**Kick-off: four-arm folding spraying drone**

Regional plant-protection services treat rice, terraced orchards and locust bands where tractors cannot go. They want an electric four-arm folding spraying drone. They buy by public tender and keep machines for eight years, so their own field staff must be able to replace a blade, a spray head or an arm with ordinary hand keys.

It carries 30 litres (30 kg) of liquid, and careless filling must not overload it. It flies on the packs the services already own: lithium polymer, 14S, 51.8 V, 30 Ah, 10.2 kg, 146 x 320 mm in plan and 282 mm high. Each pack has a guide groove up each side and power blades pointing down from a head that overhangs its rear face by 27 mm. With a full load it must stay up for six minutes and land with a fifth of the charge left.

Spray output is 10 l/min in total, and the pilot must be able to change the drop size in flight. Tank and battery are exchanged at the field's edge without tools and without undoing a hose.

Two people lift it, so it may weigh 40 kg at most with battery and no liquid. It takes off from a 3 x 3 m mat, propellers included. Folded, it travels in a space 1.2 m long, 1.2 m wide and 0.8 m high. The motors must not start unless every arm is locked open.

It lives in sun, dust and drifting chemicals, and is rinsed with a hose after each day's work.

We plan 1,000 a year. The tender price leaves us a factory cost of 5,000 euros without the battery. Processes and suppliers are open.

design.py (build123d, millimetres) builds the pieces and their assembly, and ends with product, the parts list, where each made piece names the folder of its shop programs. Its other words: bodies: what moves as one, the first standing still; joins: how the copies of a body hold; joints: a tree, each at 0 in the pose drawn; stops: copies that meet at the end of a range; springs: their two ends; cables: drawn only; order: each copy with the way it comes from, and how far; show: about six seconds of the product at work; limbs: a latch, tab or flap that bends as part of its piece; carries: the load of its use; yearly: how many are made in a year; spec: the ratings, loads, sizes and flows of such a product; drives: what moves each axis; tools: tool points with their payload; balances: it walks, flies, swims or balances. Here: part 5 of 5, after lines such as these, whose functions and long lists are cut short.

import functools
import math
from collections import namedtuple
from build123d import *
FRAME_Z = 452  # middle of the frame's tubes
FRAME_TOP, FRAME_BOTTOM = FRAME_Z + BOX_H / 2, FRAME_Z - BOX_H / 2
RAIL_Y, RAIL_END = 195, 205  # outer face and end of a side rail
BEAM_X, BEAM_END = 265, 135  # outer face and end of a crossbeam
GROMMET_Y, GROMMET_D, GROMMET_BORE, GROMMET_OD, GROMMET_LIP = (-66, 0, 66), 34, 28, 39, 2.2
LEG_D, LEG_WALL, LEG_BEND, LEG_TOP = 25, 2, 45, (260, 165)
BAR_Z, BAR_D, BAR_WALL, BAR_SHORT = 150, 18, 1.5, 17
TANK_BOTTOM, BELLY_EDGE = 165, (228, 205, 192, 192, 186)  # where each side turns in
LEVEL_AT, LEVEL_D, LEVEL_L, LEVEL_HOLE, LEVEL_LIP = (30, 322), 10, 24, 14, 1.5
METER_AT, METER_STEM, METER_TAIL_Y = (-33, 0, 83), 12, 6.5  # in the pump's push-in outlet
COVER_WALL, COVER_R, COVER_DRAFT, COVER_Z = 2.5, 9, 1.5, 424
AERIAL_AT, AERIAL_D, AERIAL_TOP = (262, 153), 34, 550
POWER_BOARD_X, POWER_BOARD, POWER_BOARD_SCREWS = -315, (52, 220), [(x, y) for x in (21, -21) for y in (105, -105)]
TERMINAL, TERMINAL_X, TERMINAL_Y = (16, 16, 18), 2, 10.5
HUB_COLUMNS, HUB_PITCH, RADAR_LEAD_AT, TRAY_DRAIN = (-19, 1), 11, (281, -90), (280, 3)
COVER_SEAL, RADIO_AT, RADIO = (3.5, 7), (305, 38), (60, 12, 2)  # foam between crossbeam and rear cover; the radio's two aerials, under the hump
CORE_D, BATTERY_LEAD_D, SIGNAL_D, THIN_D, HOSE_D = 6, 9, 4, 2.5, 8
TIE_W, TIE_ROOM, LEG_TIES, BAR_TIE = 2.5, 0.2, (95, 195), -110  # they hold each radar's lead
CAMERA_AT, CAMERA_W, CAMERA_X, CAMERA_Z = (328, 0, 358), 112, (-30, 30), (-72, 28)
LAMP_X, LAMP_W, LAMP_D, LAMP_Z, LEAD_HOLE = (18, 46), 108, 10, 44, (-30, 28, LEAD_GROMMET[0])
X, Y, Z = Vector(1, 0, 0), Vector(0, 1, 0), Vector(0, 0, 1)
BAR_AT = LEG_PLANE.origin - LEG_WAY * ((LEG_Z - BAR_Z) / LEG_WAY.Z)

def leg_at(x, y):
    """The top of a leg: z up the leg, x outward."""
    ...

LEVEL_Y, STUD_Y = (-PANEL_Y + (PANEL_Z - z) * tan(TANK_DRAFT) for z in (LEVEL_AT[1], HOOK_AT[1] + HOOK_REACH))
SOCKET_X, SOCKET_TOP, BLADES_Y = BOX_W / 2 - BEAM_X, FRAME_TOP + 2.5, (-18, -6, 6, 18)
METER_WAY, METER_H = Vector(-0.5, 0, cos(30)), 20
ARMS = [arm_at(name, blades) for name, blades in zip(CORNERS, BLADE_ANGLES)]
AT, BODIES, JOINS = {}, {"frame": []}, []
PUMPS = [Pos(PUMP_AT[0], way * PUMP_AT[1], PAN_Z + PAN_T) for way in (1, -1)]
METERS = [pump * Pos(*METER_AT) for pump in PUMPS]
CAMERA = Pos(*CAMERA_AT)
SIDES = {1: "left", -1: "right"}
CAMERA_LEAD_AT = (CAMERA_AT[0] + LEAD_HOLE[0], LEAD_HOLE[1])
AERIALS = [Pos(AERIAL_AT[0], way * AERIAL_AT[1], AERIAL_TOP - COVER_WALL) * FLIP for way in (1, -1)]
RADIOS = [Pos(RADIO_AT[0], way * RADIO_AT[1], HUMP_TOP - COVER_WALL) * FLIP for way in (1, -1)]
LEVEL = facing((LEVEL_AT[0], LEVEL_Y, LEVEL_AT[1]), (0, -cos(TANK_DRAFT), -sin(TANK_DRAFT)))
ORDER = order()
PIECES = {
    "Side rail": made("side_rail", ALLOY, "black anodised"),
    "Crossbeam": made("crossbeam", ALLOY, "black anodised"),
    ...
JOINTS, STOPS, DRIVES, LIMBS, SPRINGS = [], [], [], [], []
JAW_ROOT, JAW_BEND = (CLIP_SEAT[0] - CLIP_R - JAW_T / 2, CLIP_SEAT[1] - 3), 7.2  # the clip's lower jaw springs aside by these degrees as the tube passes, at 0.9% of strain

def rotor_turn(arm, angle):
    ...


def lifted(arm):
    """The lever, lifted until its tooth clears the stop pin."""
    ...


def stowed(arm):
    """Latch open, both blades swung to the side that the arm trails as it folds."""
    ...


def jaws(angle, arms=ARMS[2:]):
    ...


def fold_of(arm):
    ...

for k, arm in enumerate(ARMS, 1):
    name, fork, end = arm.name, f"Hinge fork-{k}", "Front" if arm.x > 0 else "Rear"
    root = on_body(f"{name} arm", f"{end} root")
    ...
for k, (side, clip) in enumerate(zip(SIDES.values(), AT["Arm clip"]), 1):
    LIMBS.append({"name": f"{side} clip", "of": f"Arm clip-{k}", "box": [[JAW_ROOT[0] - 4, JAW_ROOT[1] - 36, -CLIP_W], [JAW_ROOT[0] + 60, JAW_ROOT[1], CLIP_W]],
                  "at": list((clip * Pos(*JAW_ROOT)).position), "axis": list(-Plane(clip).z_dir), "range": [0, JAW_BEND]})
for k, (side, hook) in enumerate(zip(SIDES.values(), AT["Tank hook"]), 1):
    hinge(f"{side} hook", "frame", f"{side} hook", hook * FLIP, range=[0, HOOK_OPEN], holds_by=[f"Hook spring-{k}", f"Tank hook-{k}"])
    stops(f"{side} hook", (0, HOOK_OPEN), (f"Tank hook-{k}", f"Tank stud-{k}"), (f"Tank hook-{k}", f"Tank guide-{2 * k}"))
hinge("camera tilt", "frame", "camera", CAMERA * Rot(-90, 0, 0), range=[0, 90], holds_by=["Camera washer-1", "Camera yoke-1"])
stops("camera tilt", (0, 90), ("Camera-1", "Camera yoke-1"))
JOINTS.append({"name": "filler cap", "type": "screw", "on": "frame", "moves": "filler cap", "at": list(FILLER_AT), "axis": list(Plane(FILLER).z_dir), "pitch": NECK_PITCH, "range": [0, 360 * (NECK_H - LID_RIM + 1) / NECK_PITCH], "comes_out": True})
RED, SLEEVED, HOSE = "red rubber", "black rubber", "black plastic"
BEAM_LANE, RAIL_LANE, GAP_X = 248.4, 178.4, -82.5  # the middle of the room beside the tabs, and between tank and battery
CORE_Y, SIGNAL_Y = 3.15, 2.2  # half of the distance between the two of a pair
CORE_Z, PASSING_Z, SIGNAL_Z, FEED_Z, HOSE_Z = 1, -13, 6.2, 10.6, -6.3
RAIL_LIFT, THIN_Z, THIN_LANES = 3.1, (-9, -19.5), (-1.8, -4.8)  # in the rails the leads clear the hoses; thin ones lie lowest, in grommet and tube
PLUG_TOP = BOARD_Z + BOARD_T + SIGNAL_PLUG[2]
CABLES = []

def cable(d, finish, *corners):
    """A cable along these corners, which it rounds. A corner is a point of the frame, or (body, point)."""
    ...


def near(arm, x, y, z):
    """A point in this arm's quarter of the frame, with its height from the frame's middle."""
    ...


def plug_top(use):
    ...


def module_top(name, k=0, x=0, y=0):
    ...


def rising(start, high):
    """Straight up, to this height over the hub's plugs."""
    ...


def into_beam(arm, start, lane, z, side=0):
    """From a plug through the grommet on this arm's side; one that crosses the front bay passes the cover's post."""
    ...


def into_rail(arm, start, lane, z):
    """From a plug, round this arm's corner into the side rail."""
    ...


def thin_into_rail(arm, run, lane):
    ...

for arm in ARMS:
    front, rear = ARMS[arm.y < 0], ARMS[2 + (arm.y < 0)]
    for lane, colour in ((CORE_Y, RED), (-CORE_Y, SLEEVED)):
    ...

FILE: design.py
for k, way in enumerate(SIDES):
    side, front, rear, pump = SIDES[way], ARMS[k], ARMS[k + 2], PUMPS[k].position
    cable(BATTERY_LEAD_D, (RED, SLEEVED)[k], *((x, way * y, z) for x, y, z in ((SOCKET_X - 8, 5, FRAME_Z), (-274, 5, FRAME_Z), (-296, TERMINAL_Y, 448), (POWER_BOARD_X + TERMINAL_X + TERMINAL[0] / 2, TERMINAL_Y, 448))))
    feed, module = plug_top(("flight feed", "payload feed")[k]), module_top("Power module", k, -12)
    cable(SIGNAL_D, SLEEVED, *into_rail(rear, feed, -SIGNAL_Y, FEED_Z), *into_rail(front, module, -SIGNAL_Y, FEED_Z)[::-1])
    cable(SIGNAL_D, SLEEVED, *into_rail(rear, plug_top(f"{side} pump"), SIGNAL_Y, FEED_Z), (GAP_X, way * (RAIL_LANE - SIGNAL_Y), FRAME_Z + FEED_Z + RAIL_LIFT),
          (GAP_X, way * 16, FRAME_Z + FEED_Z), (GAP_X, way * 16, pump.Z + 24), pump + (-16, way * -12, 24))
    cable(2, SLEEVED, *(pump + (x, y, z) for x, y, z in ((METER_AT[0], 9.5, METER_AT[2]), (METER_AT[0], 11, 40), (-18, 9, 40))))
    gnss, radio, aerial = module_top("Receiver", 0, -8 * way, 8), module_top("Receiver", 0, -8 * way, -2), (RADIOS[k] * Pos(20, 0, RADIO[2])).position
    cable(THIN_D, SLEEVED, (AERIALS[k] * Pos(0, 0, 12)).position, (AERIAL_AT[0], way * AERIAL_AT[1], 518), (gnss.X, way * 100, 514), (gnss.X, gnss.Y, 510), gnss)
    cable(THIN_D, SLEEVED, *rising(aerial, 75), *rising(radio, 55)[::-1])

    bar, leg, hole = Pos(way * BAR_AT.X, 0, BAR_Z) * Rot(0, 0, 90 - 90 * way), leg_at(way, -way), Vector(*RADAR_LEAD_AT) * way
    beside = [leg.origin - leg.z_dir * down - leg.x_dir * (LEG_D / 2 + THIN_D / 2 + TIE_ROOM) for down in (215, 75)]
    run = [*((bar * Pos(*p)).position for p in ((-8.5, -20, -24), (-18, -20, -24), (-15, -52, -6), *((-BAR_D / 2 - THIN_D / 2 - TIE_ROOM, y, 0) for y in (-70, -150)), (-14, -172, 12))), *beside,
           hole - Y * way * 45 + Z * (COVER_Z - 14), hole + Z * (COVER_Z - 12)]
    if way > 0:
        cable(THIN_D, SLEEVED, *run, hole + Z * (PLUG_TOP + 30), *rising(plug_top("front radar"), 30)[::-1])
    else:  # the rear radar's lead runs up the left rail, and the spray bus up the right one
        lane, z = THIN_LANES[1], THIN_Z[0]
        run += [hole + Z * (FRAME_Z + z), near(ARMS[2], RADAR_LEAD_AT[0], GROMMET_Y[2] - lane, z), near(ARMS[2], BEAM_LANE - lane, GROMMET_Y[2] - lane, z)]
        bus = into_beam(ARMS[3], plug_top("spray bus"), lane, z)
        for back, ahead, start, end in ((ARMS[2], ARMS[0], run, plug_top("rear radar")), (ARMS[3], ARMS[1], bus, module_top("Flight controller", 0, -12, -20))):
            cable(THIN_D, SLEEVED, *thin_into_rail(back, start, lane), *thin_into_rail(ahead, into_beam(ahead, end, lane, z), lane)[::-1])

LEVEL_LOOP = (LEVEL_AT[0] + 84, -181, LEVEL_AT[1] - 60)
DIP_Y = LEVEL_Y + LEVEL_L + 18
cable(5, HOSE, (LEVEL * Pos(0, 0, LEVEL_LIP - LEVEL_L)).position, (LEVEL_AT[0], DIP_Y, LEVEL_AT[1]), (LEVEL_AT[0], DIP_Y, TANK_BOTTOM + 15))  # the dip tube
cable(5, SLEEVED, (LEVEL * Pos(0, 0, 9 + LEVEL_LIP)).position, (LEVEL_AT[0], LEVEL_LOOP[1], LEVEL_AT[1]), (LEVEL_AT[0], *LEVEL_LOOP[1:]), LEVEL_LOOP, (*LEVEL_LOOP[:2], FRAME_BOTTOM - 3), (RAIL_END + 7, -176, FRAME_BOTTOM - 3),
      near(ARMS[1], BEAM_LANE, BEAM_END + 12, PASSING_Z), near(ARMS[1], BEAM_LANE, GROMMET_Y[2], -4), near(ARMS[1], 284, GROMMET_Y[2], -4), near(ARMS[1], 300, 100, 34), *rising(plug_top("level"), 40)[::-1])
for off, end, high in ((-1.35, plug_top("camera"), 50), (1.35, module_top("Receiver", 0, 0, -14), 44)):  # the camera's supply and its video line
    y = LEAD_HOLE[1] + off
    cable(THIN_D, SLEEVED, *(("camera", (CAMERA * Pos(x, y, -26)).position) for x in (CAMERA_X[0], -44)), *((CAMERA * Pos(x, y, z)).position for x, z in ((-44, 14), (LEAD_HOLE[0] - 0.8, 31))),
          (CAMERA_LEAD_AT[0] - 0.8, y, PLUG_TOP + high), *rising(end, high)[::-1])
cable(THIN_D, SLEEVED, *((CAMERA * Pos(*p)).position for p in ((LAMP_X[1] - 12.2, 0, LAMP_Z), (10, 0, LAMP_Z + 2), (LEAD_HOLE[0] + 1.55, LEAD_HOLE[1], LAMP_Z + 3))),
      (CAMERA_LEAD_AT[0] + 1.55, LEAD_HOLE[1], PLUG_TOP + 44), *rising(plug_top("lamp"), 44)[::-1])
for d, start, use, high in ((6, module_top("Flight controller", 0, 12, -18), "controller", 20), (SIGNAL_D, module_top("Power module", 1, 12), "payload supply", 27),
                            (SIGNAL_D, module_top("Power module", 0, 4), "flight supply", 33), (SIGNAL_D, module_top("Receiver", 0, 14, -14), "receiver", 39)):
    cable(d, SLEEVED, *rising(start, high), *rising(plug_top(use), high)[::-1])


def flying(turns):
    return {f"{arm.name} {part}": -arm.x * arm.y * rate * turns for arm in ARMS for part, rate in (("rotor", 360), ("disc", 720))}


product = {
    "name": "Four-arm folding spraying drone",
    "yearly": 1000,
    "pieces": PIECES,
    "bodies": BODIES,
    "joins": JOINS,
    "joints": JOINTS,
    "stops": STOPS,
    "limbs": LIMBS,
    "springs": SPRINGS,
    "drives": DRIVES,
    "tools": [{"on": "Tank-1", "at": [60, 0, 380], "payload_kg": 30}],
    "balances": True,
    "cables": CABLES,
    "order": ORDER,
    "show": [
        {"move": {**flying(4), "camera tilt": 60}, "seconds": 2.3, "steady": True},
        {"move": {joint: value for arm in ARMS for joint, value in lifted(arm).items()}, "seconds": 0.2},
        {"move": {joint: value + flying(4).get(joint, 0) for arm in ARMS for joint, value in stowed(arm).items()}, "seconds": 1},
        {"move": {joint: 0 for arm in ARMS for joint in lifted(arm)}, "seconds": 0.1},
        {"move": {**{f"{arm.name} fold": fold_of(arm) for arm in ARMS[2:]}, **jaws(JAW_BEND)}, "seconds": 1.2},
        {"move": {**{f"{arm.name} fold": fold_of(arm) for arm in ARMS[:2]}, **jaws(0)}, "seconds": 1.2},
        {"move": {f"{arm.name} rotor": rotor_turn(arm, 0) - arm.x * arm.y * (4 * 360 + (80 if arm.x > 0 else 68)) for arm in ARMS}, "seconds": 0.8},
    ],
    "carries": [{"on": ["Tank-1"], "newtons": 300}],
    "spec": {"grams": 36000, "volts": 51.8, "watts": 11000,
             "flows": [{"of": "water", "bar": 0.05, "in": [60, 0, 380], "out": list((meter * Pos(0, 0, METER_H / 2)).position), "bore": 5} for meter in METERS]},
}
